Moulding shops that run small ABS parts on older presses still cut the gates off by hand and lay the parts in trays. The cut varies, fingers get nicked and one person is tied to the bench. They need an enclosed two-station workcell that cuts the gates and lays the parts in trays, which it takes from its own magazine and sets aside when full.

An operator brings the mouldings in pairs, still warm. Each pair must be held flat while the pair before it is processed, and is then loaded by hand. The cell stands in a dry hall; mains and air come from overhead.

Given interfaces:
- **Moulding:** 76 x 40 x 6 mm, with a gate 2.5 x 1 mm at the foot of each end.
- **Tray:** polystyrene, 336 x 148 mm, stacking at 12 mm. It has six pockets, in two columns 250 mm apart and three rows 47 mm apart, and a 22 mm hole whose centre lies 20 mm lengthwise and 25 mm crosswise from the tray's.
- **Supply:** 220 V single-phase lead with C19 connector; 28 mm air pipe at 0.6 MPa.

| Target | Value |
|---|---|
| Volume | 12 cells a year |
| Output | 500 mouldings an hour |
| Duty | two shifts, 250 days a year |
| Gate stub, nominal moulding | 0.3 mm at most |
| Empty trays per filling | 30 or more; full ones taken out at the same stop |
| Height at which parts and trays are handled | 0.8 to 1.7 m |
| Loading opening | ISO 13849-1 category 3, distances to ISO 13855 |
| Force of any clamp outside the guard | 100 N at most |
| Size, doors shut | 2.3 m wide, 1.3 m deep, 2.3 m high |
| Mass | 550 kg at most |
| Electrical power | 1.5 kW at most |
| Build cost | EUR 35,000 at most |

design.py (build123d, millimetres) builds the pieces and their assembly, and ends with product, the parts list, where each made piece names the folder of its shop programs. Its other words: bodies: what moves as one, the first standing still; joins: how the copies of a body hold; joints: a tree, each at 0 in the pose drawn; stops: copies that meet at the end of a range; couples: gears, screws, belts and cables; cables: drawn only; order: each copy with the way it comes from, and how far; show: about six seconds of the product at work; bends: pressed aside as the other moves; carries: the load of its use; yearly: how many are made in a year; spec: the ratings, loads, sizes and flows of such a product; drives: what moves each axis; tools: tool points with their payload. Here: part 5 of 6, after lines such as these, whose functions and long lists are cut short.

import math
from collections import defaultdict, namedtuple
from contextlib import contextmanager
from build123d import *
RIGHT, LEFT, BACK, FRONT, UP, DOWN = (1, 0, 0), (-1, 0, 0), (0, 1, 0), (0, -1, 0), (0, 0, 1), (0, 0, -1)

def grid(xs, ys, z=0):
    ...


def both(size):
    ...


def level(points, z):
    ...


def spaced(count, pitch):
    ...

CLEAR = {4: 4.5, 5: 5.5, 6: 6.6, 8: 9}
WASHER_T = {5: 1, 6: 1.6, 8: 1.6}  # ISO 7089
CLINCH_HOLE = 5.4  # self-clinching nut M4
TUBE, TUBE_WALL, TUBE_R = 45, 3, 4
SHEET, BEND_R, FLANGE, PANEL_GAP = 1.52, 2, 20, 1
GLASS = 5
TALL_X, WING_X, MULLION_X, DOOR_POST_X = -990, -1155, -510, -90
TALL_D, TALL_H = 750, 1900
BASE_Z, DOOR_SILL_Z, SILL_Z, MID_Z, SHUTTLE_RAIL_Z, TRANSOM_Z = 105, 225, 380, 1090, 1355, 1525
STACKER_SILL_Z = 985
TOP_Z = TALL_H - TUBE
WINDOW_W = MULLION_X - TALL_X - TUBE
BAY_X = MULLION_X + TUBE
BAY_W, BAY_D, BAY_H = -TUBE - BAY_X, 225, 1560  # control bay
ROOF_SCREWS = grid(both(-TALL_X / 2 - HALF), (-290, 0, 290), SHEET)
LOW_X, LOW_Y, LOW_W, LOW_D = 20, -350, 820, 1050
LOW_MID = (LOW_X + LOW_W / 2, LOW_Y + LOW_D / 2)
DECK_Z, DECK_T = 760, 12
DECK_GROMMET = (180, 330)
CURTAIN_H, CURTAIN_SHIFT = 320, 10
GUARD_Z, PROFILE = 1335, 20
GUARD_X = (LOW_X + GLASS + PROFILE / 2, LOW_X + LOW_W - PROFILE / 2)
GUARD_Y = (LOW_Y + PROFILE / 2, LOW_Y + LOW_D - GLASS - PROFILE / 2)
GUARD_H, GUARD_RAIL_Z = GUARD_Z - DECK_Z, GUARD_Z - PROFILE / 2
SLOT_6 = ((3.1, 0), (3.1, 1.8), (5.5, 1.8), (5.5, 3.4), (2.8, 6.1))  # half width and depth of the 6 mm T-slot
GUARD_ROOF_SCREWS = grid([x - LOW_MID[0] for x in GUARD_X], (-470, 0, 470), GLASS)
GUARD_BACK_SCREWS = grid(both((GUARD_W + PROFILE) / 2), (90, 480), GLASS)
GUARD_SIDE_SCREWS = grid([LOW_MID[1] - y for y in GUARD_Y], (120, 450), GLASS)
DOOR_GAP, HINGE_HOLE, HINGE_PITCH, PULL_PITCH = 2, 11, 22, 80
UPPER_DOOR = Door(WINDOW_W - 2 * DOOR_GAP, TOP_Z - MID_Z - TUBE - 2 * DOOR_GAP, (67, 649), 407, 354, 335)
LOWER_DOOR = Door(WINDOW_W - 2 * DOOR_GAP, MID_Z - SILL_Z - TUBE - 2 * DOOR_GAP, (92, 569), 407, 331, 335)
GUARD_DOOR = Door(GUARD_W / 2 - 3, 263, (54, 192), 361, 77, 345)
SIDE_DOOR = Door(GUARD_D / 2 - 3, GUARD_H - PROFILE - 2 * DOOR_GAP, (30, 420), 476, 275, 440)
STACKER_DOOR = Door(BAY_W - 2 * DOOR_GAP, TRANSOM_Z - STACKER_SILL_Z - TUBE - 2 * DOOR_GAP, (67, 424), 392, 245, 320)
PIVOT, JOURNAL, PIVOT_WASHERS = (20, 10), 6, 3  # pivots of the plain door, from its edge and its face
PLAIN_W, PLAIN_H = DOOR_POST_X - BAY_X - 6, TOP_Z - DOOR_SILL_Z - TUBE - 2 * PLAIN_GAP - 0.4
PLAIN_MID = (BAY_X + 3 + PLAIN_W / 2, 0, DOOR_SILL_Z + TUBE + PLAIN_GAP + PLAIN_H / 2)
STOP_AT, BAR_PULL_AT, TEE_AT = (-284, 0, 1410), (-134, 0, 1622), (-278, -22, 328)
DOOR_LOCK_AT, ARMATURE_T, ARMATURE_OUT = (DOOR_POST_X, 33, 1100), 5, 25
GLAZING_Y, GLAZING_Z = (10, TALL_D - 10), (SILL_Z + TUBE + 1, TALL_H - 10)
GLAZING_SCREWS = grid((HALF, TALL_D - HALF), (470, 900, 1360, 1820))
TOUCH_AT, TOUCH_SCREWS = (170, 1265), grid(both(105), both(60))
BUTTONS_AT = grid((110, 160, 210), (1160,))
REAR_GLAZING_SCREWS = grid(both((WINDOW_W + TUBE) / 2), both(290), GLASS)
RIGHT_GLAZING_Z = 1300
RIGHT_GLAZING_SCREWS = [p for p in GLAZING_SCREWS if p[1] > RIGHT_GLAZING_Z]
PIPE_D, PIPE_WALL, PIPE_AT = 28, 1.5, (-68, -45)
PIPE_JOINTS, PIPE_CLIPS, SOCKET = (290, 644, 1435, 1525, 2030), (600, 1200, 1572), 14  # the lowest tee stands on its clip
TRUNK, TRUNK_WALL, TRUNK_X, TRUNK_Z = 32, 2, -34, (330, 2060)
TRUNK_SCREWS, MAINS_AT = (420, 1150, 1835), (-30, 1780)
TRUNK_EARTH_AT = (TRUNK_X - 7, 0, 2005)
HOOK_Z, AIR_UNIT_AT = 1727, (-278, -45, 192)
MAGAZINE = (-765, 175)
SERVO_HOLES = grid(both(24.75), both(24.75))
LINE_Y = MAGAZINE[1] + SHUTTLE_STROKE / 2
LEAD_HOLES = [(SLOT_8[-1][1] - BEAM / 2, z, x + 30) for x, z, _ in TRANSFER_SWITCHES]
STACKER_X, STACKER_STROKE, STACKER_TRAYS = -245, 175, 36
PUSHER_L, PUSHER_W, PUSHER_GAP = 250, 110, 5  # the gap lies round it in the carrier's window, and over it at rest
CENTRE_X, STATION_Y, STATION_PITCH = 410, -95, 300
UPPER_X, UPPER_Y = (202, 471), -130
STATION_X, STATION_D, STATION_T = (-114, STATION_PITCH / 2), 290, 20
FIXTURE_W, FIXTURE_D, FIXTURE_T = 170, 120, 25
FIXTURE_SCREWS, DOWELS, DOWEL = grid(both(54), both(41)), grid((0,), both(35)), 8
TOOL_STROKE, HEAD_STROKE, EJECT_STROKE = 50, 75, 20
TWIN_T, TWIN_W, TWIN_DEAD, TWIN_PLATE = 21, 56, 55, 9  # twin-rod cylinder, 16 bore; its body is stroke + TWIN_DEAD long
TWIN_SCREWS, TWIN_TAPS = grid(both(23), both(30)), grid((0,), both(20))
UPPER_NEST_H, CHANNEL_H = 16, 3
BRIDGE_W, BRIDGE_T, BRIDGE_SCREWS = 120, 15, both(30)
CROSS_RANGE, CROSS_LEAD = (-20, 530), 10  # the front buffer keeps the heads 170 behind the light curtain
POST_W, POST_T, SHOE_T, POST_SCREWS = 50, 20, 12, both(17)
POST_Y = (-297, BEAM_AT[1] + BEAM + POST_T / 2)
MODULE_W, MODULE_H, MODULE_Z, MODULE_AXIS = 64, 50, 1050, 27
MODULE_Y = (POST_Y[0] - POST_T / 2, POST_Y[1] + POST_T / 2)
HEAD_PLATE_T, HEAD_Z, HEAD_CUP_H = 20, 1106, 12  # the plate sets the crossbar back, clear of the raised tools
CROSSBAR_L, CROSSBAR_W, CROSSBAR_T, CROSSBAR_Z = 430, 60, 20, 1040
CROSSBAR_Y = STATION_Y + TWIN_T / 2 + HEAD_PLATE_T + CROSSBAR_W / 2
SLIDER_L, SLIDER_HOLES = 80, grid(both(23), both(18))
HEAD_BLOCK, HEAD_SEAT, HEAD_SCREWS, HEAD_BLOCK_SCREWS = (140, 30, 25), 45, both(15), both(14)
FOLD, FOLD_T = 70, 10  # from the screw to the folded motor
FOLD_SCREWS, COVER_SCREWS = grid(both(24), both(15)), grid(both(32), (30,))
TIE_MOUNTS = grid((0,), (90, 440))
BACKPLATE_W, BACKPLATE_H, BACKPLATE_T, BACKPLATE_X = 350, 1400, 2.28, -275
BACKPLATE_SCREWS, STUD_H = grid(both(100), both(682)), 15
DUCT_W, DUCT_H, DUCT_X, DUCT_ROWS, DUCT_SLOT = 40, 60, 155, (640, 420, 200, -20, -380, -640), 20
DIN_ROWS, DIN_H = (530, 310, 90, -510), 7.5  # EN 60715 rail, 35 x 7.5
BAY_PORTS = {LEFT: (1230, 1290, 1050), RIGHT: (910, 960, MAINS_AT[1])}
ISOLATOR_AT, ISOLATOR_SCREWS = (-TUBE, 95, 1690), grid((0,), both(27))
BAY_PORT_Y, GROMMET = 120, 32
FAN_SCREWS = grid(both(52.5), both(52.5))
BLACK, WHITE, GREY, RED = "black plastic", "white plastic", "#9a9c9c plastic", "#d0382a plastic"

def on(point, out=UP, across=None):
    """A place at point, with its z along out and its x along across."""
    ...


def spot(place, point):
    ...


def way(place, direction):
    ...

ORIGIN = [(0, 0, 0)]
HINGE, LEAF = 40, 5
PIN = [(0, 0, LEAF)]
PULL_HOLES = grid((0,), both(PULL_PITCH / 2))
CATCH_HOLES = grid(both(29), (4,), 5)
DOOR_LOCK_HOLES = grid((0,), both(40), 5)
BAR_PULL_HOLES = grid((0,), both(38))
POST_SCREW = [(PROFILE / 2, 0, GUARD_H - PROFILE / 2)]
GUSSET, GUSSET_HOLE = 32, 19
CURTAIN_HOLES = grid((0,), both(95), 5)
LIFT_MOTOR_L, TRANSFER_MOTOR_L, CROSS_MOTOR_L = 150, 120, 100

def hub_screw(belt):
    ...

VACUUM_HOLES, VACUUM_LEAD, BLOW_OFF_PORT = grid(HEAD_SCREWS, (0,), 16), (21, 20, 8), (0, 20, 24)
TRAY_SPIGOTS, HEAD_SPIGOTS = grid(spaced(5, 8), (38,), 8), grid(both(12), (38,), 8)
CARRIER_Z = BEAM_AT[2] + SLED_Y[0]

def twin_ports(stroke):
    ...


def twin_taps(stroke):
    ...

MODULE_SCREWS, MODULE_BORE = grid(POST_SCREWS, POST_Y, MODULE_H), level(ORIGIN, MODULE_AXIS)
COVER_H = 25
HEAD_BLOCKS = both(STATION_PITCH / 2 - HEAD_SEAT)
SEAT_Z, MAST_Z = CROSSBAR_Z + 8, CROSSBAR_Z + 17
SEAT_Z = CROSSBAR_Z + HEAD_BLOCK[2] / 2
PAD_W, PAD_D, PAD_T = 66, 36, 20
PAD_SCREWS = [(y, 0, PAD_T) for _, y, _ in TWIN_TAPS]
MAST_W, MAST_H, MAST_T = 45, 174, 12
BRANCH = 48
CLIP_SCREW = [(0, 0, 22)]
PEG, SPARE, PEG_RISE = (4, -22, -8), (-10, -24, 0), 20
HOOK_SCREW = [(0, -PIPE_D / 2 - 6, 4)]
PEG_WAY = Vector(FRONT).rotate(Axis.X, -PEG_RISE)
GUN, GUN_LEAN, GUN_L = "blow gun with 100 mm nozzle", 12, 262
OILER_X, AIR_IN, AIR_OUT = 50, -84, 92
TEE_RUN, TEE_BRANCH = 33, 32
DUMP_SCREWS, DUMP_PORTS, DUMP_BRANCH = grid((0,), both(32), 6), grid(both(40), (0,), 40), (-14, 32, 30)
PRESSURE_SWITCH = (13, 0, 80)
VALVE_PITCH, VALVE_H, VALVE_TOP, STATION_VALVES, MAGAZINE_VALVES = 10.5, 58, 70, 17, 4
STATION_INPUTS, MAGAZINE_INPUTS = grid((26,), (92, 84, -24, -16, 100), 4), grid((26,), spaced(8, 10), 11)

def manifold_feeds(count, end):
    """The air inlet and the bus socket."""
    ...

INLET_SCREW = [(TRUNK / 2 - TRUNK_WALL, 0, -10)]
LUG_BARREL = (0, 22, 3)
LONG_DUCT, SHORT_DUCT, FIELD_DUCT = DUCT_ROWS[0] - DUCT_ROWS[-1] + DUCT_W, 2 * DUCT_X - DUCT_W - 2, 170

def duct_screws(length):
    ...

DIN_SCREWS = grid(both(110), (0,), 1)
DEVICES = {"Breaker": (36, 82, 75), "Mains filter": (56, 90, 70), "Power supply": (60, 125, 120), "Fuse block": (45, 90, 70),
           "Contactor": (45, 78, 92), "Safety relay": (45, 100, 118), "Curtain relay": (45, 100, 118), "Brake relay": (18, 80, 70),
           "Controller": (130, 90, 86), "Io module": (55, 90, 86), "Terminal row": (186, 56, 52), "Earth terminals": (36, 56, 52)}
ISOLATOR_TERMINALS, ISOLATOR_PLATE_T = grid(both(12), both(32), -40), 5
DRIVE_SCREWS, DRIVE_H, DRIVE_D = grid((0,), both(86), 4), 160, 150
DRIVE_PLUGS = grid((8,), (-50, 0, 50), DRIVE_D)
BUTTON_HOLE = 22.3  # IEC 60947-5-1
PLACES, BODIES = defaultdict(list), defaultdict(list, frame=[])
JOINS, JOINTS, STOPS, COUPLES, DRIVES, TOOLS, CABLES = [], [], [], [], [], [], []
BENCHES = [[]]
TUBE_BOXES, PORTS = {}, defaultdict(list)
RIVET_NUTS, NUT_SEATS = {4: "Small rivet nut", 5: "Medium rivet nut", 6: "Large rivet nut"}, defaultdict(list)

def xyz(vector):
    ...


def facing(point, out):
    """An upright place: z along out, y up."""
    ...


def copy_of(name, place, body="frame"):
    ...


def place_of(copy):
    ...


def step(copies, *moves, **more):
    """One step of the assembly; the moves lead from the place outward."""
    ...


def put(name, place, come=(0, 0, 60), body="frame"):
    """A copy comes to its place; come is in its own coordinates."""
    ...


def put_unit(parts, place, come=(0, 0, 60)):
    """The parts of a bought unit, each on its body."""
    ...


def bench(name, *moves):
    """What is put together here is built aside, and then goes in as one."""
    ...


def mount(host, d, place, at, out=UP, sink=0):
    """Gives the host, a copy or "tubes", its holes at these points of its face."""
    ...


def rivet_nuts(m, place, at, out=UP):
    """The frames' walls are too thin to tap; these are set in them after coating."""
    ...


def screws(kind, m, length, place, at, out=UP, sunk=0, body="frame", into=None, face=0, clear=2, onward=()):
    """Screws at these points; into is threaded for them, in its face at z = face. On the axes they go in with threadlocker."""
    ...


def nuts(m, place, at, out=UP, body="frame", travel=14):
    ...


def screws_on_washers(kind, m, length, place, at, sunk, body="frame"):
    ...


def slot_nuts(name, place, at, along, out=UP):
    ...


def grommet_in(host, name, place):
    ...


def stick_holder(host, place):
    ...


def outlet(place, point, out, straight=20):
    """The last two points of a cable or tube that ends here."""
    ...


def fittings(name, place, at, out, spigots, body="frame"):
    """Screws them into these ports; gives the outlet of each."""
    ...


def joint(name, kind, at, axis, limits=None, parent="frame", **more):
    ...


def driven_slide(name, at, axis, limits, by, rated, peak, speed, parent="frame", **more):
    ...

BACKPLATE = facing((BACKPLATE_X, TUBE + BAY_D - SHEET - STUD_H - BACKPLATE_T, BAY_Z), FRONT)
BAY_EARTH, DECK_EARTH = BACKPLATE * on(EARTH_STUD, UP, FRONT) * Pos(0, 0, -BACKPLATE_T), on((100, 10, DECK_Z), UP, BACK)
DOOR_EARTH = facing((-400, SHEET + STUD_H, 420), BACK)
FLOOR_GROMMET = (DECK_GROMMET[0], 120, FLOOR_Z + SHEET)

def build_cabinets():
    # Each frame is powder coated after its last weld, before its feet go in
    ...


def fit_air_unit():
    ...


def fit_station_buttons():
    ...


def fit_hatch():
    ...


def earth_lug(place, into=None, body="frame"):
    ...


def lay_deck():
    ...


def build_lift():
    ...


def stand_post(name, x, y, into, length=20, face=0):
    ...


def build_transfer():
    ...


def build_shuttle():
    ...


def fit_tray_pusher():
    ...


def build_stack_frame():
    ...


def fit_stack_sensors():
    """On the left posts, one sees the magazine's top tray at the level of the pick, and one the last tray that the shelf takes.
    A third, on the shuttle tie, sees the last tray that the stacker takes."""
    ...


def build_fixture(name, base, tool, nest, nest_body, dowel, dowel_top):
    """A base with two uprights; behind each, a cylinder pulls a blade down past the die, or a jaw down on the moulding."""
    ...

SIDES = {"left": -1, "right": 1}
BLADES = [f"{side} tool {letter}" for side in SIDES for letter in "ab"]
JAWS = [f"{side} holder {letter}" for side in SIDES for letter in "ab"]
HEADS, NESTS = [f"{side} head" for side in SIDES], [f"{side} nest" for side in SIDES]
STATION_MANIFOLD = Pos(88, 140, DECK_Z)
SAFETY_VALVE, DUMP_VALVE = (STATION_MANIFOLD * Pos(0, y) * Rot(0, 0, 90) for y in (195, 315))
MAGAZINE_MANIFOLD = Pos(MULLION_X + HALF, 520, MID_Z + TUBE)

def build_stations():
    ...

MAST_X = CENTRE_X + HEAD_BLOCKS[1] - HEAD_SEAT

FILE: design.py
def build_cross_slide():
    stand_post("Centre post", CENTRE_X, POST_Y[0], "Deck-1")
    module, bar = Pos(CENTRE_X, 0, MODULE_Z), Pos(CENTRE_X, CROSSBAR_Y, CROSSBAR_Z)
    front = CROSSBAR_Y - CROSSBAR_W / 2
    with bench("cross slide", (0, 0, 300)):
        _, screw, slider = step([copy_of("Cross module", module), copy_of("Cross screw", module, "cross screw"),
                                 copy_of("Cross slider", module * Pos(0, CROSSBAR_Y), "cross")], (0, 0, 60))
        put("Crossbar", bar, (0, 0, -40), "cross")
        screws("Cap", 5, 25, bar, level(SLIDER_HOLES, -CROSSBAR_T), DOWN, 5.5, "cross")
        for (name, side), x in zip(SIDES.items(), HEAD_BLOCKS):
            head, head_x = f"{name} head", CENTRE_X + side * STATION_PITCH / 2
            foot, plate = bar * Pos(x, (HEAD_BLOCK[1] - CROSSBAR_W) / 2), facing((head_x, front, SEAT_Z), FRONT)
            barrel = on((head_x, STATION_Y, HEAD_Z), DOWN, (0, -side, 0))
            pad = on(spot(barrel, (0, 0, twin_taps(HEAD_STROKE)[0][2])), DOWN)
            put("Head block", foot, body="cross")
            screws("Cap", 6, 30, foot, grid(HEAD_BLOCK_SCREWS, (0,), HEAD_BLOCK[2]), sunk=6.5, body="cross")
            put("Head plate", plate, body="cross")
            screws("Cap", 5, 25, plate, grid(HEAD_SCREWS, (0,), HEAD_PLATE_T), sunk=5.5, body="cross")
            cylinder = put_unit({"Head cylinder": "cross", "Head rods": head}, barrel, (side * 60, 0, 0))
            screws("Cap", 4, 25, plate * Pos(0, HEAD_Z - SEAT_Z), level(TWIN_SCREWS, HEAD_PLATE_T + TWIN_T), sunk=2, body="cross")
            PORTS[head] = fittings("Elbow", barrel, twin_ports(HEAD_STROKE), BACK, (DOWN, DOWN), "cross")
            PORTS[head].append(outlet(barrel, (0, 0, -(HEAD_STROKE + TWIN_DEAD) / 2), DOWN))
            put("Head pad", pad, body=head)
            screws("Cap", 4, 20, pad, PAD_SCREWS, sunk=7, body=head)
            cup = put("Head cup", pad * Pos(0, 0, PAD_T), body=head)
            PORTS["pads"] += fittings("Elbow", pad, [(0, PAD_D / 2, PAD_T / 2 - 1)], BACK, (DOWN,), head)
            driven_slide(head, barrel.position, DOWN, (0, HEAD_STROKE), cylinder, 181, 241, 300, "cross")
            TOOLS.append({"on": cup, "at": xyz(spot(pad, (0, 0, PAD_T + HEAD_CUP_H))), "payload_kg": 0.2})
        mast, seat = (facing((x, front + HEAD_BLOCK[1], MAST_Z), BACK) for x in (MAST_X, 2 * CENTRE_X - MAST_X))
        put("Conduit mast", mast, body="cross")
        for ejector, length in ((seat, 25), (mast * Pos(0, 0, MAST_T), 40)):
            put("Head ejector", ejector, body="cross")
            screws("Cap", 5, length, ejector, VACUUM_HOLES, body="cross")
        saddle = mast * on((0, MAST_H, MAST_T / 2), BACK)
        put("Tie mount", saddle, body="cross")
        screws("Sunk", 4, 12, saddle, level(ORIGIN, 5), body="cross")
    screws("Cap", 6, 60, module, MODULE_SCREWS, sunk=3)
    step([copy_of("Tie mount", module * Pos(p)) for p in level(TIE_MOUNTS, MODULE_H)], (0, 0, 30))
    screws("Sunk", 4, 10, module, level(TIE_MOUNTS, MODULE_H + 5))

    fold = facing((CENTRE_X, MODULE_Y[1], MODULE_Z + MODULE_AXIS), BACK)
    flange, wheel = on(spot(fold, (0, FOLD, 0)), FRONT, DOWN), on(spot(fold, (0, FOLD, FOLD_T)), BACK, UP)
    put("Fold plate", fold)
    screws("Cap", 5, 12, fold, level(FOLD_SCREWS, FOLD_T), sunk=5.5)
    motor = put_unit({"Cross motor": "frame", "Cross rotor": "cross rotor"}, flange)
    screws("Cap", 5, 25, flange, level(SERVO_HOLES, 8))
    step([copy_of("Washer M5", flange * on(p, DOWN)) for p in level(SERVO_HOLES, -FOLD_T)], (0, 14, 0))
    nuts(5, flange, level(SERVO_HOLES, -FOLD_T - WASHER_T[5]), DOWN)
    driver = put("Motor pulley", wheel, body="cross rotor")
    screws("Set", 4, 8, wheel, hub_screw(9), FRONT, body="cross rotor")
    follower = put("Screw pulley", fold * Pos(0, 0, FOLD_T), body="cross screw")
    screws("Set", 4, 10, fold * Pos(0, 0, FOLD_T), hub_screw(9), FRONT, body="cross screw")
    belt, = step([copy_of("Cross belt", fold * on((0, FOLD / 2, FOLD_T), UP, BACK))], in_place="wound")  # it goes on with its pulleys
    put("Belt cover", fold * Pos(0, 0, FOLD_T))
    screws("Button", 4, 35, fold, level(COVER_SCREWS, FOLD_T + COVER_H))
    driven_slide("cross", bar.position, BACK, CROSS_RANGE, motor, 340, 1000, 400)
    joint("cross screw", "hinge", fold.position, BACK)
    joint("cross rotor", "hinge", flange.position, BACK)
    COUPLES.extend([{"follows": "cross screw", "drive": "cross", "ratio": -360 / CROSS_LEAD, "between": [screw, slider], "unit": True},
                    {"follows": "cross rotor", "drive": "cross screw", "between": [driver, follower], "belt": belt}])


# What clips on each DIN rail, from the left, with its x; and the x of the lift, transfer and cross drives
DIN_LAYOUT = ((("Mains filter", -102), ("Breaker", -55), ("Breaker", -18), ("Breaker", 19), ("Brake relay", 60), ("Fuse block", 100)),
              (("Power supply", -100), ("Contactor", -42), ("Contactor", 6), ("Safety relay", 57), ("Curtain relay", 105)),
              (("Controller", -60), ("Io module", 40), ("Io module", 100)),
              (("Terminal row", -20), ("Earth terminals", 100)))
SERVO_DRIVES = grid((-80, 0, 80), (-200,))
FIELD = on((-TUBE, 235, DECK_Z + FIELD_DUCT / 2), RIGHT, UP)


def clinch_nuts(host, thickness, places):
    """They are pressed into the back of the sheet, behind these points."""
    seats = [place * on(p, DOWN) for place, at in places for p in level(at, -thickness)]
    for nut in step([copy_of("Clinch nut", seat) for seat in seats], way(seats[0], UP) * 10):
        mount(host, CLINCH_HOLE, place_of(nut), ORIGIN)
        JOINS.append([nut, host, "press"])


def fit_duct(name, length, place):
    put(name, place)
    screws("Button", 4, 8, place, duct_screws(length))
    put(f"{name} lid", place, (0, 0, 5))


def build_controls():
    bay = "Control bay-1"
    for out, heights in BAY_PORTS.items():
        for z in heights:
            wall = Vector(BAY_X + BAY_W / 2, BAY_PORT_Y, z) + Vector(out) * (BAY_W / 2 - SHEET)
            grommet_in(bay, "Sheet grommet", on(wall, -Vector(out)))
    mount("tubes", 16, facing((MAINS_AT[0], 0, MAINS_AT[1]), FRONT), ORIGIN)
    mount("tubes", 20, place_of(put("Mains gland", facing((MAINS_AT[0], TUBE, MAINS_AT[1]), BACK))), ORIGIN)
    fan = on(place_of("Bay lid-2").position, DOWN)
    put("Fan", fan)
    screws("Button", 4, 10, fan, level(FAN_SCREWS, -SHEET), DOWN)
    fit_duct("Field duct", FIELD_DUCT, FIELD)
    with bench("backplate", (0, -400, 0)):
        ducts = [("Short duct", SHORT_DUCT, BACKPLATE * Pos(0, y)) for y in DUCT_ROWS]
        ducts += [("Long duct", LONG_DUCT, BACKPLATE * on((x, 0, 0), UP, BACK)) for x in both(DUCT_X)]
        seats = [(place, duct_screws(length)) for _, length, place in ducts]
        seats += [(BACKPLATE * Pos(0, y), DIN_SCREWS) for y in DIN_ROWS] + [(BACKPLATE * Pos(p), DRIVE_SCREWS) for p in SERVO_DRIVES]
        clinch_nuts(put("Control backplate", BACKPLATE), BACKPLATE_T, seats)
        for y, row in zip(DIN_ROWS, DIN_LAYOUT):
            rail = put("Din rail", BACKPLATE * Pos(0, y))
            screws("Button", 4, 6, BACKPLATE * Pos(0, y), DIN_SCREWS)
            JOINS.extend([put(name, BACKPLATE * Pos(x, y), (350, 0, 0)), rail, "clamp"] for name, x in row)
        for p in SERVO_DRIVES:
            put("Servo drive", BACKPLATE * Pos(p))
            screws("Button", 4, 10, BACKPLATE * Pos(p), DRIVE_SCREWS)
        for duct in ducts:
            fit_duct(*duct)
    screws("Cap", 8, 12, BACKPLATE, BACKPLATE_SCREWS)
    earth_lug(BAY_EARTH)
    switch = facing(ISOLATOR_AT, RIGHT)
    step([copy_of("Isolator", switch)], (-100, 0, 0), (0, -300, 0))
    put_unit({"Isolator plate": "frame", "Isolator handle": "isolator"}, switch)
    screws("Sunk", 4, 12, switch, level(ISOLATOR_SCREWS, ISOLATOR_PLATE_T))
    mount(bay, 12, switch, ORIGIN)
    mount(bay, CLEAR[4], switch, ISOLATOR_SCREWS)
    joint("isolator", "hinge", switch.position, RIGHT, (0, 90))


ROOF_GROMMETS = grid(UPPER_X, (UPPER_Y + 200,), GUARD_Z + GLASS)


def glaze(name, place, at, along, come, head="Flange", holder=None):
    slot_nuts("Guard slot nut", place, level(at, 0), along)
    if holder:
        with bench(name.lower(), way(place, come)):
            sheet = put(name, place, come)
            stick_holder(sheet, holder)
    else:
        sheet = put(name, place, come)
    screws(head, 4, 10, place, at)
    return sheet


def build_guard():
    for x, outward in zip(GUARD_X, (LEFT, RIGHT)):
        with bench(f"guard side {len(PLACES['Guard side rail']) + 1}", (0, 0, 600)):
            rail = on((x, LOW_Y + PROFILE, GUARD_RAIL_Z), BACK, outward)
            put("Guard side rail", rail)
            for y, end in zip(GUARD_Y, (FRONT, BACK)):
                post = on((x, y, DECK_Z), UP, end)
                put("Guard post", post, (40, 0, 0))
                screws("Cap", 5, 25, post, POST_SCREW, RIGHT, SLOT_6[-1][1])
            curtain = on((x, LOW_Y + PROFILE, DECK_Z + SHOE_T + CURTAIN_H / 2), BACK, -Vector(outward))
            glaze("Light curtain", curtain, CURTAIN_HOLES, BACK, (0, 0, 40), "Button")
    for y in GUARD_Y:
        step([copy_of("Guard rail", on((GUARD_X[0] + PROFILE / 2, y, GUARD_RAIL_Z), RIGHT))], (0, 0, 60))
        for x, inward in zip(GUARD_X, (RIGHT, LEFT)):
            for z, out in ((DECK_Z, UP), (GUARD_Z - PROFILE, DOWN)):
                corner = on((x + inward[0] * PROFILE / 2, y, z), out, inward)
                slot_nuts("Guard slot nut", corner, [(0, 0, GUSSET_HOLE)], UP, RIGHT)
                if out == DOWN:
                    slot_nuts("Guard slot nut", corner, [(GUSSET_HOLE, 0, 0)], RIGHT)
                put("Gusset", corner, (25, 0, 25))
                screws("Cap", 4, 10, corner, [(GUSSET_HOLE, 0, 5)], into="Deck-1" if out == UP else None, clear=25)
                screws("Cap", 4, 10, corner, [(5, 0, GUSSET_HOLE)], RIGHT, clear=25)
    put("Fixture bridge", Pos(sum(GUARD_X) / 2, UPPER_Y, GUARD_Z))
    for x, outward in zip(GUARD_X, (LEFT, RIGHT)):
        screws("Cap", 5, 25, Pos(x, UPPER_Y, GUARD_RAIL_Z), grid((outward[0] * PROFILE / 2,), BRIDGE_SCREWS), outward, SLOT_6[-1][1])
    wall = glaze("Guard side", facing((LOW_X + GLASS, LOW_MID[1], DECK_Z), LEFT), GUARD_SIDE_SCREWS, BACK, (0, 600, 0))
    for z in (1130, 1260):
        stick_holder(wall, on((LOW_X + GLASS, 63, z), RIGHT))
    glaze("Guard back", facing((sum(GUARD_X) / 2, LOW_Y + LOW_D - GLASS, DECK_Z), BACK), GUARD_BACK_SCREWS, BACK, (0, 0, 40))
    edge = PROFILE / 2 + DOOR_GAP / 2
    for name, x, across in zip(SIDES, GUARD_X, (RIGHT, LEFT)):
        corner = (x + across[0] * edge, LOW_Y, GUARD_Z - PROFILE - DOOR_GAP - GUARD_DOOR.height)
        hang_door(f"{name} guard door", "Guard door", GUARD_DOOR, corner, FRONT, across, "slot", "slot")
    for name, y, across in zip(("front", "rear"), GUARD_Y, (BACK, FRONT)):
        corner = (LOW_X + LOW_W, y + across[1] * edge, DECK_Z + DOOR_GAP)
        hang_door(f"{name} side door", "Side door", SIDE_DOOR, corner, RIGHT, across, "slot", "Deck-1", "top")
    roof = glaze("Guard roof", Pos(*LOW_MID, GUARD_Z), GUARD_ROOF_SCREWS, BACK, (0, 0, 40), holder=on((370, 447, GUARD_Z), DOWN, (1, -1, 0)))
    for name, x, port in zip(SIDES, UPPER_X, ROOF_GROMMETS):
        base = Pos(x, UPPER_Y, GUARD_Z + GLASS)
        mount(roof, 10, base, FIXTURE_SCREWS + ORIGIN)
        grommet_in(roof, "Roof grommet", Pos(port))
        build_fixture(f"{name} holder", base, "Jaw", "Upper nest", "frame", 35, 37)
        screws_on_washers("Button", 8, 50, base, level(ORIGIN, FIXTURE_T + UPPER_NEST_H - CHANNEL_H), sunk=5)


def hang_door(body, name, door, corner, out, across, post, sill, second=None):
    """corner lies under the hinge pin, on the door's face; post and sill take the screws of its hinges and its catch.
    A second catch, on the "top" or the "side" of the opening, backs the upper corner of a tall door."""
    out, across = Vector(out), Vector(across)

    def at(x, z, proud=0):
        return Vector(corner) + across * x + Vector(0, 0, z) + out * proud

    hinges = [on(at(0, z), out, across) for z in door.hinges]
    rise = Vector(DOWN if sill == "slot" else UP)
    catch = on(at(door.catch_x, door.height + DOOR_GAP if sill == "slot" else -DOOR_GAP, -GLASS - 1), rise, rise.cross(out))
    frame_holes, door_holes = (grid((x,), both(HINGE_PITCH / 2), LEAF) for x in both(HINGE_HOLE))
    catches = [("Door catch", catch, sill)]
    if second:
        x, z, rise = {"top": (door.catch_x, door.height + DOOR_GAP, -rise), "side": (door.width + 1.5 * DOOR_GAP, door.height - 40, -across)}[second]
        catches.append(("Top catch", on(at(x, z, -GLASS - 1), rise, rise.cross(out)), post))
    for kind, seat, host in catches:
        if host == "slot":
            slot_nuts("Guard slot nut", seat, level(CATCH_HOLES, 0), RIGHT)
        put(kind, seat, (0, 0, 30))
        screws("Cap", 4, 16 if host == "tubes" else 10, seat, CATCH_HOLES, into=None if host == "slot" else host)
    for hinge in hinges * (post == "slot"):
        slot_nuts("Guard slot nut", hinge, level(frame_holes, 0), BACK)
    with bench(f"{body} leaf", out * 60):
        sheet = put(name, on(at(0, 0, -GLASS / 2), across.cross(Vector(UP)), across), body=body)
        JOINS.extend([put("Striker", seat, (0, 20, 0), body), sheet, "glue"] for _, seat, _ in catches)
        pull = on(at(door.pull_x, door.pull_z), out, across)
        put("Door pull", pull, body=body)
        screws("Flange", 4, 16, pull, level(PULL_HOLES, -GLASS), DOWN, body=body)
        for hinge in hinges:
            put_unit({"Frame leaf": "frame", "Door leaf": body}, hinge)
            screws("Sunk", 4, 16, hinge, door_holes, body=body)
            step([copy_of("Flange nut", hinge * on(p, DOWN), body) for p in level(door_holes, -GLASS)], out * -14)
    for hinge in hinges:
        screws("Sunk", 4, 16 if post == "tubes" else 10, hinge, frame_holes, into=None if post == "slot" else post)
    joint(body, "hinge", spot(hinges[0], PIN[0]), across.cross(out), (0, 180))


DOOR_STOP = facing(STOP_AT, FRONT)

def close_cabinets():
    pin_x = TALL_X + TUBE + DOOR_GAP / 2
    hang_door("upper door", "Upper door", UPPER_DOOR, (pin_x, 0, MID_Z + TUBE + DOOR_GAP), FRONT, RIGHT, "tubes", "tubes", "top")
    hang_door("lower door", "Lower door", LOWER_DOOR, (pin_x, 0, SILL_Z + TUBE + DOOR_GAP), FRONT, RIGHT, "tubes", "tubes", "side")
    hang_door("rear door", "Upper door", UPPER_DOOR, (pin_x, TALL_D, MID_Z + TUBE + DOOR_GAP), BACK, RIGHT, "tubes", "tubes", "top")
    corner = (-TUBE - DOOR_GAP / 2, TALL_D, STACKER_SILL_Z + TUBE + DOOR_GAP)
    hang_door("stacker door", "Stacker door", STACKER_DOOR, corner, BACK, LEFT, "tubes", "tubes", "top")

    body, sill = "plain door", DOOR_SILL_Z + TUBE
    pivot = (PLAIN_MID[0] - PLAIN_W / 2 + PIVOT[0], PIVOT[1])
    catch = Pos(DOOR_POST_X - 60, FLANGE, sill)
    put("Door catch", catch, (0, 0, 30))
    screws("Cap", 4, 16, catch, CATCH_HOLES, into="tubes")
    lock = on(DOOR_LOCK_AT, LEFT, BACK)
    put("Door lock", lock, (0, 0, 30))
    screws("Cap", 4, 16, lock, DOOR_LOCK_HOLES, into="tubes")
    seats = Pos(*pivot, sill), on((*pivot, TOP_Z), DOWN)
    put("Door pivot", seats[0], (0, 0, 25))
    for k in range(PIVOT_WASHERS):
        put("Pivot washer", seats[0] * Pos(0, 0, k * WASHER_T[5]))
    with bench("plain door leaf", (0, 0, 3.2), (0, -100, 0)):
        door = put("Plain door", facing(PLAIN_MID, BACK), body=body)
        JOINS.append([put("Weld standoff", DOOR_EARTH * Pos(0, 0, -STUD_H), body=body), door, "weld"])
        JOINS.append([put("Lock armature", facing((DOOR_POST_X - ARMATURE_OUT, SHEET, DOOR_LOCK_AT[2]), BACK), body=body), door, "weld"])
        earth_lug(DOOR_EARTH, body=body)
        put("Stop collar", DOOR_STOP, body=body)
        put("Emergency stop", DOOR_STOP * Pos(0, 0, 2), (0, 0, 90), body)
        put("Button ring", DOOR_STOP * on((0, 0, -SHEET), DOWN), body=body)
        mount(door, BUTTON_HOLE, DOOR_STOP, ORIGIN)
        pull = facing(BAR_PULL_AT, FRONT)
        put("Bar pull", pull, body=body)
        screws("Button", 4, 10, pull, level(BAR_PULL_HOLES, -SHEET), DOWN, body=body)
        mount(door, CLEAR[4], pull, BAR_PULL_HOLES)
    for k in range(PIVOT_WASHERS):
        put("Pivot washer", seats[1] * Pos(0, 0, k * WASHER_T[5]), (0, 40, 0))
    put("Door pivot", seats[1], (0, 0, -60))
    for seat in seats:
        rivet_nuts(6, seat, ORIGIN)
    mount("tubes", CLEAR[8], Pos(*pivot, TALL_H), ORIGIN)
    joint(body, "hinge", (*pivot, sill), DOWN, (0, 137))  # the hose across it is uncoupled from the drop pipe first

    pane = facing((TALL_X - GLASS, 0, 0), RIGHT)
    with bench("left glazing", (-100, 0, 0)):
        glass = put("Left glazing", pane * Pos(0, GLAZING_Z[0]))
        screen = pane * on((*TOUCH_AT, 0), DOWN)
        put("Touch panel", screen)
        screws("Flange", 4, 10, screen, level(TOUCH_SCREWS, -GLASS), DOWN)
        mount(glass, 5, screen, TOUCH_SCREWS)
        for name, p in zip(("Start button", "Stop button", "Reset button"), BUTTONS_AT):
            put(name, pane * on(p, DOWN))
            put("Button ring", pane * Pos(p) * Pos(0, 0, GLASS))
        mount(glass, BUTTON_HOLE, pane, BUTTONS_AT, DOWN)
    screws("Flange", 5, 16, pane, GLAZING_SCREWS, DOWN, into="tubes", face=GLASS)
    put("Right glazing", facing((0, 0, RIGHT_GLAZING_Z), RIGHT), (0, 100, 0))
    screws("Flange", 5, 16, facing((GLASS, 0, 0), RIGHT), RIGHT_GLAZING_SCREWS, into="tubes", face=-GLASS)
    rear = facing((TALL_X + TUBE + WINDOW_W / 2, TALL_D, (SILL_Z + TUBE + MID_Z) / 2), BACK)
    put("Rear glazing", rear)
    screws("Flange", 5, 16, rear, REAR_GLAZING_SCREWS, into="tubes")
    roof = Pos(TALL_X / 2, TALL_D / 2, TALL_H)
    put("Roof", roof)
    screws("Button", 5, 12, roof, ROOF_SCREWS, into="tubes")


HOOK = Pos(*PIPE_AT, HOOK_Z)
BLOW_GUN = HOOK * Pos(PEG) * Pos(PEG_WAY * 9) * Rot(0, GUN_LEAN, 0)


def build_supplies():
    trunking = put("Power trunking", Pos(TRUNK_X, -TRUNK / 2, TRUNK_Z[0]), (0, -60, 0))
    screws("Button", 5, 12, facing((TRUNK_X, 0, 0), FRONT), grid((0,), TRUNK_SCREWS, TRUNK_WALL), into="tubes", clear=TRUNK)
    earth = facing(TRUNK_EARTH_AT, FRONT)
    put("Trunking earth", earth * Pos(0, 0, TRUNK_WALL), (0, 80, 0))
    screws("Button", 4, 10, earth, ORIGIN, DOWN)
    mount(trunking, CLEAR[4], earth, ORIGIN, DOWN)
    inlet = place_of(put("Mains inlet", Pos(TRUNK_X, -TRUNK / 2, TRUNK_Z[1]))) * Pos(TRUNK_WALL, 0)
    screws("Button", 4, 10, inlet, INLET_SCREW, RIGHT)
    mount(trunking, CLEAR[4], inlet, INLET_SCREW, RIGHT)
    clips = []
    for z in PIPE_CLIPS:
        clips.append(put("Pipe clip", facing((PIPE_AT[0], 0, z), FRONT)))
        screws("Cap", 5, 35, place_of(clips[-1]), CLIP_SCREW, into="tubes")
    with bench("air drop", (0, -100, 0)):
        fitting = put("Drain cock", Pos(*PIPE_AT, PIPE_JOINTS[0]))
        names, branches = ("Drain pipe", "Middle pipe", "Short pipe", "Top pipe"), ((1, -0.7, 0), FRONT, FRONT, FRONT)
        for name, branch, low, high in zip(names, branches, PIPE_JOINTS, PIPE_JOINTS[1:]):
            pipe = put(name, Pos(*PIPE_AT, low + SOCKET))
            JOINS.append([pipe, fitting, "crimp"])
            fitting = put("Pipe tee", on((*PIPE_AT, high), UP, branch))
            JOINS.append([fitting, pipe, "crimp"])
            JOINS.extend([pipe, clip, "snap"] for clip, z in zip(clips, PIPE_CLIPS) if low < z < high)
    JOINS.append([put("Gun hook", HOOK, (0, -60, 0)), pipe, "snap"])
    screws("Set", 4, 6, HOOK, HOOK_SCREW, FRONT)
    put_unit({"Gun nozzle": "blow gun", "Gun grip": "blow gun"}, BLOW_GUN, PEG_WAY.rotate(Axis.Y, -GUN_LEAN) * 60)
    joint("blow gun", "slide", BLOW_GUN.position, PEG_WAY, (0, 200), loose=True)  # off its peg it is free on its hose
    # The tee hangs on its hoses alone; the plain door only sweeps it along when it opens
    put("Hose tee", Pos(TEE_AT), (0, -60, 0), "hose tee")
    joint("hose tee", "hinge", TEE_AT, RIGHT, parent="plain door", slack=True)


build_cabinets()
FRAMES_DONE = len(BENCHES[0])
for build in (fit_air_unit, fit_station_buttons, fit_hatch, lay_deck, build_controls, build_lift, fit_tray_pusher, build_transfer,
              build_shuttle, build_stack_frame, build_stations, fit_stack_sensors, build_cross_slide, build_guard, close_cabinets, build_supplies):
    build()
BENCHES[0][FRAMES_DONE:FRAMES_DONE] = [{"put": seated, "from": out, "travel": 20} for out, seated in NUT_SEATS.items()]
JOINTS.sort(key=lambda entry: entry["on"] != "frame")


# ---------------------------------------------------------------- cables and hoses

HOSE, BLUE_HOSE, PALE_HOSE, LEAD = "black rubber", "#1878b4 plastic", "#b8c4d8 plastic", "#6a6c70 plastic"
MAINS, LOW_VOLTS, SAFETY, EARTH = "#7a4020 plastic", "#203c90 plastic", "#3c78c8 plastic", "#a8c030 plastic"
MOTOR_CABLES = ((7, HOSE), (6, HOSE))  # power and encoder
CYLINDER_LINES = ((4, HOSE), (4, HOSE), (3, LEAD))  # two tubes, and the lead of the reed switches
STATION_FEEDS, MAGAZINE_FEEDS = manifold_feeds(STATION_VALVES, BACK), manifold_feeds(MAGAZINE_VALVES, FRONT)
PASSED = defaultdict(int)


def cable(d, finish, *route, radius=None):
    """Runs through these corners, which are rounded; a body's name holds for the corners after it."""
    body, bodies, corners = "frame", [], []
    for entry in route:
        if isinstance(entry, str):
            body = entry
        elif not corners or (Vector(entry) - corners[-1]).length > 1:
            bodies.append(body)
            corners.append(Vector(entry))
    legs = [b - a for a, b in zip(corners, corners[1:])]
    wanted = [0, *((radius or 6 * d) * math.tan(math.radians(a.get_angle(b)) / 2) for a, b in zip(legs, legs[1:])), 0]
    room = [min(1, leg.length / (a + b + 0.01)) for leg, a, b in zip(legs, wanted, wanted[1:])]
    cut = [0, *(length * min(pair) for length, pair in zip(wanted[1:], zip(room, room[1:]))), 0]
    through = []
    for k, leg in enumerate(legs):
        along = leg.normalized()
        ends = [[bodies[k], xyz(corners[k] + along * cut[k]), xyz(along)], [bodies[k + 1], xyz(corners[k + 1] - along * cut[k + 1]), xyz(along)]]
        through += ends if leg.length - cut[k] - cut[k + 1] > 2 else [ends[k == len(legs) - 1]]
    CABLES.append({"d": d, "finish": finish, "through": through})


def lead_of(copy, point, out, straight=20):
    return outlet(place_of(copy), point, out, straight)


def lay_hoses():
    x, y, z = TEE_AT
    unit, (gx, gy) = Pos(AIR_UNIT_AT), DECK_GROMMET
    branch = lead_of("Pipe tee-1", (BRANCH, 0, 0), RIGHT, 44)
    cable(12, HOSE, *branch[::-1], (branch[0].X, branch[0].Y, 520), (6, -14, 400), (6, -14, 285), (-100, -14, 285),
          "plain door", (-170, y, z), "hose tee", (x + TEE_RUN, y, z), TEE_AT, (x - TEE_RUN, y, z),
          "plain door", (-345, y, z), (-441, -30, z - 20), "frame", *outlet(unit, (AIR_IN, 0, 0), LEFT, 79), radius=90)
    valve = outlet(DUMP_VALVE, DUMP_PORTS[1], RIGHT, 50)
    cable(12, HOSE, *outlet(unit, (AIR_OUT, 0, 0), RIGHT, 40)[::-1], (-55, -45, 138), (-5, -45, 80), (gx, -45, 80), (gx, FLOOR_GROMMET[1], 80),
          (gx, FLOOR_GROMMET[1], 300), (gx, gy, 600), (gx, gy, valve[0].Z + 45), (gx, valve[0].Y, valve[0].Z), *valve)
    cable(8, BLUE_HOSE, spot(DUMP_VALVE, DUMP_PORTS[0]), spot(SAFETY_VALVE, DUMP_PORTS[1]))
    cable(8, BLUE_HOSE, *outlet(SAFETY_VALVE, DUMP_PORTS[0], LEFT, 14)[::-1], *outlet(STATION_MANIFOLD, STATION_FEEDS[0], BACK, 14))
    cable(8, BLUE_HOSE, *outlet(DUMP_VALVE, DUMP_BRANCH, BACK, 52)[::-1], (-100, 278, 790), (-454, 278, 790), (-454, 278, 1165), (-478, 350, 1148),
          *outlet(MAGAZINE_MANIFOLD, MAGAZINE_FEEDS[0], FRONT, 60))
    cable(8, BLUE_HOSE, "hose tee", (x, y, z + TEE_BRANCH), "plain door", (x + 8, y, 436), (-135, y, 436), "frame", (-108, -20, 300), (-50, -14, 300), (-84, -16, 460),
          (-84, -16, 900), (-55, -16, 1020), (-55, -16, 1122), (-90, -18, 1122), (-207, -45, 1045), (-292, -50, 1110), (-235, -55, 1229),
          "blow gun", (-150, -70, 1350), *outlet(BLOW_GUN, (0, 0, -GUN_L), DOWN, 40), radius=120)
    cable(8, BLUE_HOSE, *lead_of("Pipe tee-4", (BRANCH, 0, 0), RIGHT, 32)[::-1], (-68, -125, 1985), *outlet(HOOK * Pos(SPARE), (0, 0, 22), UP, 190))


def valve_lines(manifold, count, k):
    """Where the two tubes and the sensor lead leave valve k."""
    y = spaced(count, VALVE_PITCH)[k]
    return [spot(manifold, p) for p in ((-10, y, VALVE_TOP), (10, y, VALVE_TOP), (27, y, VALVE_H))]


def over_deck(start, tier, x):
    """From a valve down to the deck, and along it to x."""
    top, drop, low = 868 - 8 * tier, 158 - 5 * tier, DECK_Z + 12 - 5 * tier
    return [start, (start.X, start.Y, top), (drop, start.Y, top), (drop, start.Y, low), (x, start.Y, low)]


def under_roof(start, tier, x, y):
    """From a valve up the guard's wall, and under its roof to x and y."""
    wall, top = 32 + 5 * tier, 1308 - 5 * tier
    return [start, (start.X, start.Y, 860), (wall, start.Y - 30, 930), (wall, start.Y - 30, top), (x, y, top)]


DROP_Y = CROSSBAR_Y + 60  # the lines come down behind the mast
LANES, LANE, UNDER_Z = 11, 4.5, CROSSBAR_Z - CROSSBAR_T / 2


def to_crossbar(start, tier, lane, z):
    """Along the cross module and round a rolling loop to the mast."""
    x, top, low = spaced(LANES, LANE)[lane], MAST_Z + MAST_H + 8, MODULE_Z + MODULE_H + 8
    return [*under_roof(start, tier, CENTRE_X + x, 490), (CENTRE_X + x, 490, low), (CENTRE_X + x, -60, low), (CENTRE_X + 45 + x, -220, low),
            "cross", (MAST_X + x, -220, top), (MAST_X + x, DROP_Y, top), (MAST_X + x, DROP_Y, z)]


def under_module(lane, x, z):
    """From behind the mast to the left head's side, and up to z; over the module stand its motor and the loop's fixed end."""
    y = DROP_Y + LANE * lane
    return [(MAST_X + spaced(LANES, LANE)[lane], y, UNDER_Z), (x, y, UNDER_Z), (x, y, z)]


def pipe_stations():
    valves = (valve_lines(STATION_MANIFOLD, STATION_VALVES, k) for k in range(STATION_VALVES))
    for k, name in enumerate(JAWS):
        for tier, (line, start, end) in enumerate(zip(CYLINDER_LINES, next(valves), PORTS[name])):
            x, y, _ = Vector(ROOF_GROMMETS[k // 2]) + Vector(both(4)[k % 2], 5 * tier - 5)
            rise = (end[0].X, UPPER_Y + 70 + 5 * tier)
            cable(*line, *under_roof(start, tier, x, y), (x, y, GUARD_Z + 20), (*rise, GUARD_Z + 10), (*rise, end[0].Z), *end, radius=15)
    for k, name in enumerate(HEADS):
        for tier, (line, start, end) in enumerate(zip(CYLINDER_LINES, next(valves), PORTS[name])):
            x, z = (end[0].X + (20, -20)[k], 1160) if tier == 1 else (end[0].X, end[0].Z)
            beside = [(x, STATION_Y, z), (x, STATION_Y, 1120)] * (tier == 1)
            across = [(x, DROP_Y - 25, z)] if k else under_module(tier, x, z)
            cable(*line, *to_crossbar(start, tier, 8 * k + tier, z), *across, *beside, *end)
    vacuum, blow_off = next(valves), next(valves)
    for k, (name, end) in enumerate(zip(HEADS, PORTS["pads"])):
        supply, suction = (lead_of(f"Head ejector-{k + 1}", HEAD_SPIGOTS[port], BACK, rise) for port, rise in ((k, 30), (1 - k, 110)))
        across = [] if k else under_module(4, supply[0].X, supply[0].Z)
        cable(4, HOSE, *to_crossbar(vacuum[k], k, 4 + 2 * k, supply[0].Z), *across, *supply)
        release = spot(place_of(f"Head ejector-{k + 1}"), BLOW_OFF_PORT)
        across = [] if k else under_module(3, release.X, release.Z)
        cable(4, HOSE, *to_crossbar(blow_off[k], k, 3 + 2 * k, release.Z), *across, release)
        cable(4, PALE_HOSE, "cross", *suction[::-1], (end[0].X, suction[0].Y, 1215), (end[0].X, end[0].Y, 1215), name, *end, radius=40)
    right = lead_of("Head ejector-2", (-VACUUM_LEAD[0], *VACUUM_LEAD[1:]), LEFT, 14)
    cable(3, LEAD, *to_crossbar(vacuum[2], 2, 7, right[0].Z), (right[0].X, DROP_Y, right[0].Z), *right)
    left, right = (lead_of(f"Head ejector-{k}", (5, 30, 12), BACK, 20) for k in (1, 2))
    y, z = DROP_Y - 11, right[0].Z
    cable(3, LEAD, "cross", *right[::-1], (right[0].X, y, z), (right[0].X, y, UNDER_Z), (left[0].X, y, UNDER_Z), (left[0].X, y, z), *left)
    for name in BLADES + NESTS:
        for tier, (line, start, end) in enumerate(zip(CYLINDER_LINES, next(valves), PORTS[name])):
            x, z = end[0].X, max(end[0].Z, DECK_Z + STATION_T + 6)
            cable(*line, *over_deck(start, tier, x), (x, 80, z), (x, 0, z), *end)
    starts, ends = next(valves)[:2] + next(valves)[:2], PORTS["nozzles"]
    ways = ([(145, 130, 905), (120, 40, 905), (75, 30, 986)], [(401, 203, 880), (401, 100, 986)],
            [(419, 213, 890), (419, 110, 986)], [(200, 235, 880), (260, 235, 766), (700, 235, 766), (706, 0, 790), (755, -10, 900)])
    for start, corners, end in zip(starts, ways, ends):
        cable(8, HOSE, start, (start.X, start.Y, corners[0][2]), *corners, *end)
    for tier, (line, start, end) in enumerate(zip(CYLINDER_LINES, next(valves), PORTS["stacker"])):
        x, z = STACKER_X + PUSHER_L / 2 + 25, CARRIER_Z - 35  # under the way of the tray carrier
        cable(*line, start, (start.X, start.Y, z), (start.X, 290, z), (20, 290 + 5 * tier, z), (x, end[0].Y, z), (x, end[0].Y, end[0].Z), *end)


def pipe_magazine():
    shuttle, pick, vacuum, brake = (valve_lines(MAGAZINE_MANIFOLD, MAGAZINE_VALVES, k) for k in range(MAGAZINE_VALVES))

    def past_tie(start, tier, y, z):
        return [start, (start.X, start.Y, 1240), (-458 + 5 * tier, y, 1340), (-458 + 5 * tier, y, z)]

    for tier, (line, start, end) in enumerate(zip(CYLINDER_LINES, shuttle, PORTS["shuttle"])):
        cable(*line, *past_tie(start, tier, start.Y, 1448 + 5 * tier), (end[0].X, start.Y, 1448 + 5 * tier), *end)
    for tier, (line, start, end) in enumerate(zip(CYLINDER_LINES, pick, PORTS["pick"])):
        cable(*line, *past_tie(start, tier, 410, 1750 + 5 * tier), "shuttle", (end[0].X, end[0].Y, 1750 + 5 * tier), *end, radius=80)
    spigots = [lead_of("Tray ejector-1", p, BACK, 30) for p in TRAY_SPIGOTS]
    supply = spigots.pop(2)[1]
    cable(4, HOSE, *past_tie(vacuum[0], 0, LINE_Y, 1740), "shuttle", (supply.X, LINE_Y, 1740), supply, radius=70)
    release = lead_of("Tray ejector-1", BLOW_OFF_PORT, UP)
    cable(4, HOSE, *past_tie(vacuum[1], 1, LINE_Y, 1750), "shuttle", (release[0].X, LINE_Y, 1750), *release, radius=70)
    for line, start, y, end in (((3, LEAD), vacuum[2], 362, lead_of("Tray ejector-1", VACUUM_LEAD, RIGHT)), ((4, HOSE), brake[0], 392, PORTS["brake"][0])):
        cable(*line, *past_tie(start, 1, y, 1730), "shuttle", (end[0].X, end[0].Y, 1730), *end, radius=70)
    end, = PORTS["pilot"]
    cable(4, HOSE, *past_tie(brake[1], 2, 359, 1760), "shuttle", (end[0].X, end[0].Y, 1760), *end, radius=80)
    for k, end in zip((2, 1, 3, 0), PORTS["cups"]):
        x, y, z = spigots[k][0]
        cable(4, PALE_HOSE, "shuttle", *spigots[k][::-1], (x - 55, y, z), (x - 55, y, 1400), (x - 155, y + 165, 1300),
              "pick", (x - 60, end[0].Y, 1190), (x - 60, end[0].Y, end[0].Z + 30 * (end[0].X < MAGAZINE[0])), end[1])


def edge_of(copy, upper, shift=0):
    """A terminal on the backplate: the x of the nearest duct slot, the y of the device's edge, and the y of the duct that it faces."""
    x, y, _ = (BACKPLATE.inverse() * place_of(copy)).position
    height = DEVICES.get(copy.rpartition("-")[0], (0, DRIVE_H))[1]
    y += height / 2 if upper else -height / 2
    return DUCT_SLOT * round((x + shift) / DUCT_SLOT), y, min(row for row in DUCT_ROWS if row > y) if upper else max(row for row in DUCT_ROWS if row < y)


def in_duct(terminal, x, z):
    return [spot(BACKPLATE, p) for p in ((*terminal[:2], z), (terminal[0], terminal[2], z), (x, terminal[2], z))]


def wire_backplate():
    top, bottom, drives = True, False, [f"Servo drive-{k}" for k in (1, 2, 3)]
    fused = ("Controller-1", "Io module-1", "Io module-2", "Safety relay-1", "Curtain relay-1", "Terminal row-1")
    circuits = {
        MAINS: [*((("Mains filter-1", bottom), (f"Breaker-{k}", bottom)) for k in (1, 2, 3)), (("Breaker-3", top), ("Contactor-2", top)),
                (("Contactor-2", bottom), ("Contactor-1", bottom)), *((("Contactor-1", top), (drive, top)) for drive in drives),
                *((("Breaker-2", top), (drive, top, 20)) for drive in drives), (("Breaker-1", top), ("Power supply-1", top))],
        LOW_VOLTS: [(("Power supply-1", bottom), ("Fuse block-1", top)), *((("Fuse block-1", bottom), (load, top)) for load in fused),
                    (("Fuse block-1", bottom), ("Brake relay-1", bottom)), (("Brake relay-1", top), (drives[0], bottom)),
                    *((("Controller-1", bottom, 20 * k), (f"Io module-{k}", bottom)) for k in (1, 2)),
                    (("Controller-1", bottom), ("Terminal row-1", top, 40))],
        SAFETY: [*((("Safety relay-1", bottom), (f"Contactor-{k}", bottom, 14)) for k in (1, 2)),
                 (("Safety relay-1", top), ("Brake relay-1", bottom)), (("Safety relay-1", top), ("Curtain relay-1", top, 15)),
                 (("Safety relay-1", bottom), (drives[0], bottom)), *((("Curtain relay-1", bottom), (drive, bottom)) for drive in drives[1:]),
                 (("Safety relay-1", bottom, -17), ("Controller-1", top, 20)), (("Curtain relay-1", bottom), ("Controller-1", top, 40))],
        EARTH: [(("Earth terminals-1", top), (load, bottom, 20)) for load in ("Mains filter-1", "Power supply-1", *drives)],
    }
    for finish, wires in circuits.items():
        for k, (source, load) in enumerate(wires):
            a, b = (in_duct(edge_of(*end), -DUCT_X if finish == MAINS else DUCT_X, 14 + 3.2 * (k % 8)) for end in (source, load))
            shared = (a[2] - b[2]).length < 1
            cable(3, finish, *a[:3 - shared], *b[:3 - shared][::-1], radius=12)
    for finish, z in ((RED, 48), (LOW_VOLTS, 51)):
        fan = in_duct(edge_of("Fuse block-1", top, 20), DUCT_X, z)
        cable(2, finish, *fan, (fan[2].X, fan[2].Y, 1828), (-195, fan[2].Y, 1828))
    for finish, end, p in ((MAINS, terminal_of("Mains filter-1", 3, upper=True), 0), (EARTH, terminal_of("Earth terminals-1", 3, upper=True), 2)):
        start = lead_of("Isolator-1", ISOLATOR_TERMINALS[p], FRONT)[1]
        cable(4, finish, start, (start.X, start.Y, end.Z), (end.X, start.Y, end.Z), end)
    for k, finish in enumerate((RED, LOW_VOLTS)):
        start, end = terminal_of("Fuse block-1", 4 - k), lead_of("Door lock-1", (10, 0, ARMATURE_OUT + 5 * k), RIGHT, 40)
        cable(2, finish, start, (start.X, end[0].Y, start.Z), *end)
    lug = outlet(BAY_EARTH, LUG_BARREL, BACK, 47)
    front = terminal_of("Earth terminals-1", 3)
    cable(4, EARTH, front, (front.X, 170, front.Z), (lug[0].X, 170, lug[0].Z), *lug)
    front, lug = terminal_of("Earth terminals-1", 0, upper=True), outlet(DOOR_EARTH, LUG_BARREL, BACK, 60)
    cable(4, EARTH, front, (front.X, 90, front.Z), (-430, 90, front.Z + 60), "plain door", (lug[0].X, lug[0].Y, front.Z + 60), *lug)
    for k, drive in enumerate(drives):
        start, end = terminal_of("Controller-1", 4 + 4 * k), lead_of(drive, DRIVE_PLUGS[2], UP, 25)
        cable(5, LEAD, start, (start.X, end[0].Y, start.Z), *end)


def terminal_of(copy, k, upper=False):
    width, height, depth = DEVICES[copy.rpartition("-")[0]]
    return spot(place_of(copy), (spaced(int(width // 9), 9)[k], both(height / 2 - 7)[upper], depth - 12))


def from_bay(start, side, z, reach=32):
    """From a terminal or plug across the front of the bay, and out through the grommet at this height."""
    seat = PASSED[side, z] = PASSED[side, z] + 1
    ring = 8 if seat <= 6 else 0
    y, z = BAY_PORT_Y + ring * math.cos(seat * math.pi / 3), z + ring * math.sin(seat * math.pi / 3)
    wall, front = BAY_X + BAY_W * (side == RIGHT), 50 + 3 * seat
    return [start, (start.X, front, start.Z), (wall - side[0] * 45, y, z), Vector(wall + side[0] * reach, y, z)]


def wire_motors():
    for k, line in enumerate(MOTOR_CABLES):
        lift, transfer, cross = (spot(place, DRIVE_PLUGS[k]) for place in PLACES["Servo drive"])
        socket = (43, 14)[k]
        out, end = from_bay(lift, LEFT, 1230, 42), lead_of("Lift motor-1", (-42, 0, LIFT_MOTOR_L - socket), LEFT, 40)
        cable(*line, *out, (out[-1].X, end[0].Y, end[0].Z), *end)
        out, end = from_bay(transfer, LEFT, 1050), lead_of("Transfer motor-1", (-42, 0, TRANSFER_MOTOR_L - socket), LEFT, 120)
        x, y, low = out[-1].X, out[-1].Y, 753 + 8 * k
        cable(*line, *out, (x, y, low), (x, 687, low), (-700, 687, low), *end)
        out, end = from_bay(cross, RIGHT, 960, 95 + 10 * k), lead_of("Cross motor-1", (-42, 0, CROSS_MOTOR_L - socket), LEFT, 136)
        x, y = out[-1].X, out[-1].Y
        cable(*line, *out, (x, y, end[0].Z), (x, end[0].Y, end[0].Z), *end)
    x, z = MAINS_AT
    end = lead_of("Isolator-1", ISOLATOR_TERMINALS[3], BACK)[1]
    cable(8, HOSE, (x, -22, TRUNK_Z[1] - 20), (x, -22, z), (x, BAY_PORT_Y, z), (end.X, BAY_PORT_Y, z), end, radius=28)
    end = spot(place_of("Trunking earth-1"), (0, 5, 6))
    cable(4, EARTH, (end.X, end.Y, TRUNK_Z[1] - 20), end)


def wire_sensors():
    out = from_bay(terminal_of("Io module-2", 3), RIGHT, 960, 30)
    x, y, z = out[-1].X, FIELD.position.Y, out[-1].Z
    cable(6, LEAD, *out, (x, y, z), (x, y, 785), (x, 300, 785), (74, 275, 773), spot(STATION_MANIFOLD, STATION_FEEDS[1]), radius=22)
    out, end = from_bay(terminal_of("Io module-1", 3, upper=True), LEFT, 1290), outlet(MAGAZINE_MANIFOLD, MAGAZINE_FEEDS[1], FRONT, 60)
    cable(6, LEAD, *out, (out[-1].X, 300, out[-1].Z), *end)
    inputs = (outlet(MAGAZINE_MANIFOLD, p, RIGHT, 21) for p in MAGAZINE_INPUTS)
    for k in range(3):
        start, end = lead_of(f"Limit switch-{k + 1}", (-8, 6, 3 + 3 * k), BACK, 13), next(inputs)
        x, y, z = start[0].X, start[0].Y, 1060 + 4 * k
        cable(3, LEAD, *start[::-1], (x, y, z), (end[0].X, y, z), (end[0].X, y, end[0].Z - 4 * k), *end)
    deck_inputs = (outlet(STATION_MANIFOLD, p, RIGHT, 56) for p in STATION_INPUTS)
    for k, hole in enumerate(LEAD_HOLES):
        x, _, z = spot(place_of("Transfer beam-1"), hole)
        end = next(inputs if k < 2 else deck_inputs)
        onward = [(-440, 620, z - 4 * k), (-440, 620, end[0].Z)] if k < 2 else [(x, 620, end[0].Z), (x, 280, end[0].Z)]
        cable(3, LEAD, *lead_of(f"Limit switch-{k + 4}", (-12, 0, 6), LEFT, 18)[::-1], (x, 620, z), *onward, *end, radius=13)
    start, end = lead_of("Photo sensor-6", (0, -17, 6), FRONT, 40), next(inputs)
    cable(3, LEAD, *start[::-1], (end[0].X, start[0].Y, start[0].Z), (end[0].X, start[0].Y, end[0].Z), *end, radius=12)
    for k, end in enumerate(inputs):
        start, z = spot(place_of(f"Photo sensor-{k + 4}"), (0, (17, -17)[k], 6)), MID_Z - 3 - 3.5 * k
        x = end[0].X + 4 + 4 * k
        cable(3, LEAD, start, (start.X, start.Y, z), (start.X, 690, z), (x, 690, z), (x, 690, end[0].Z), (x, end[0].Y, end[0].Z), end[1], radius=12)
    start, end = lead_of("Cross module-1", (-MODULE_W / 2, POST_Y[1], 25), LEFT, 40), next(deck_inputs)
    cable(4, LEAD, *start[::-1], (start[0].X, start[0].Y, end[0].Z), (start[0].X, 270, end[0].Z), *end)
    for k, end in zip((2, 3), deck_inputs):
        start = lead_of(f"Photo sensor-{k}", (0, -17, 6), FRONT, 25)
        cable(3, LEAD, *start[::-1], (start[0].X, end[0].Y, start[0].Z), (start[0].X, end[0].Y, end[0].Z), end[1])
    start, end = outlet(DUMP_VALVE, PRESSURE_SWITCH, UP, 20), next(deck_inputs)[1]
    x, y, z = start[0] + Vector(52, 0)
    cable(3, LEAD, *start[::-1], (x, y, z), (x, y, end.Z), (x, end.Y, end.Z), end)
    out, end = from_bay(terminal_of("Controller-1", 13), LEFT, 1050), spot(place_of("Photo sensor-1"), (0, 17, 6))
    cable(3, LEAD, *out, (out[-1].X, end.Y, end.Z), end)
    panel = [outlet(PLACES[f"{name} button"][-1], (0, 0, -42), DOWN) for name in ("Start", "Stop", "Reset")]
    panel.append(lead_of("Touch panel-1", (0, 0, -36), DOWN, 30))
    for k, end in enumerate(panel):
        terminal = terminal_of("Safety relay-1", 1, upper=True) if k == 2 else terminal_of("Controller-1", 9 + k, upper=True)
        out, y = from_bay(terminal, LEFT, 1230, 50), 27 + 4.5 * k
        cable(4, LEAD, *out, (out[-1].X, y, out[-1].Z), (out[-1].X, y, 1138), (-880, y, 1138), (end[0].X, 60, end[0].Z), *end)
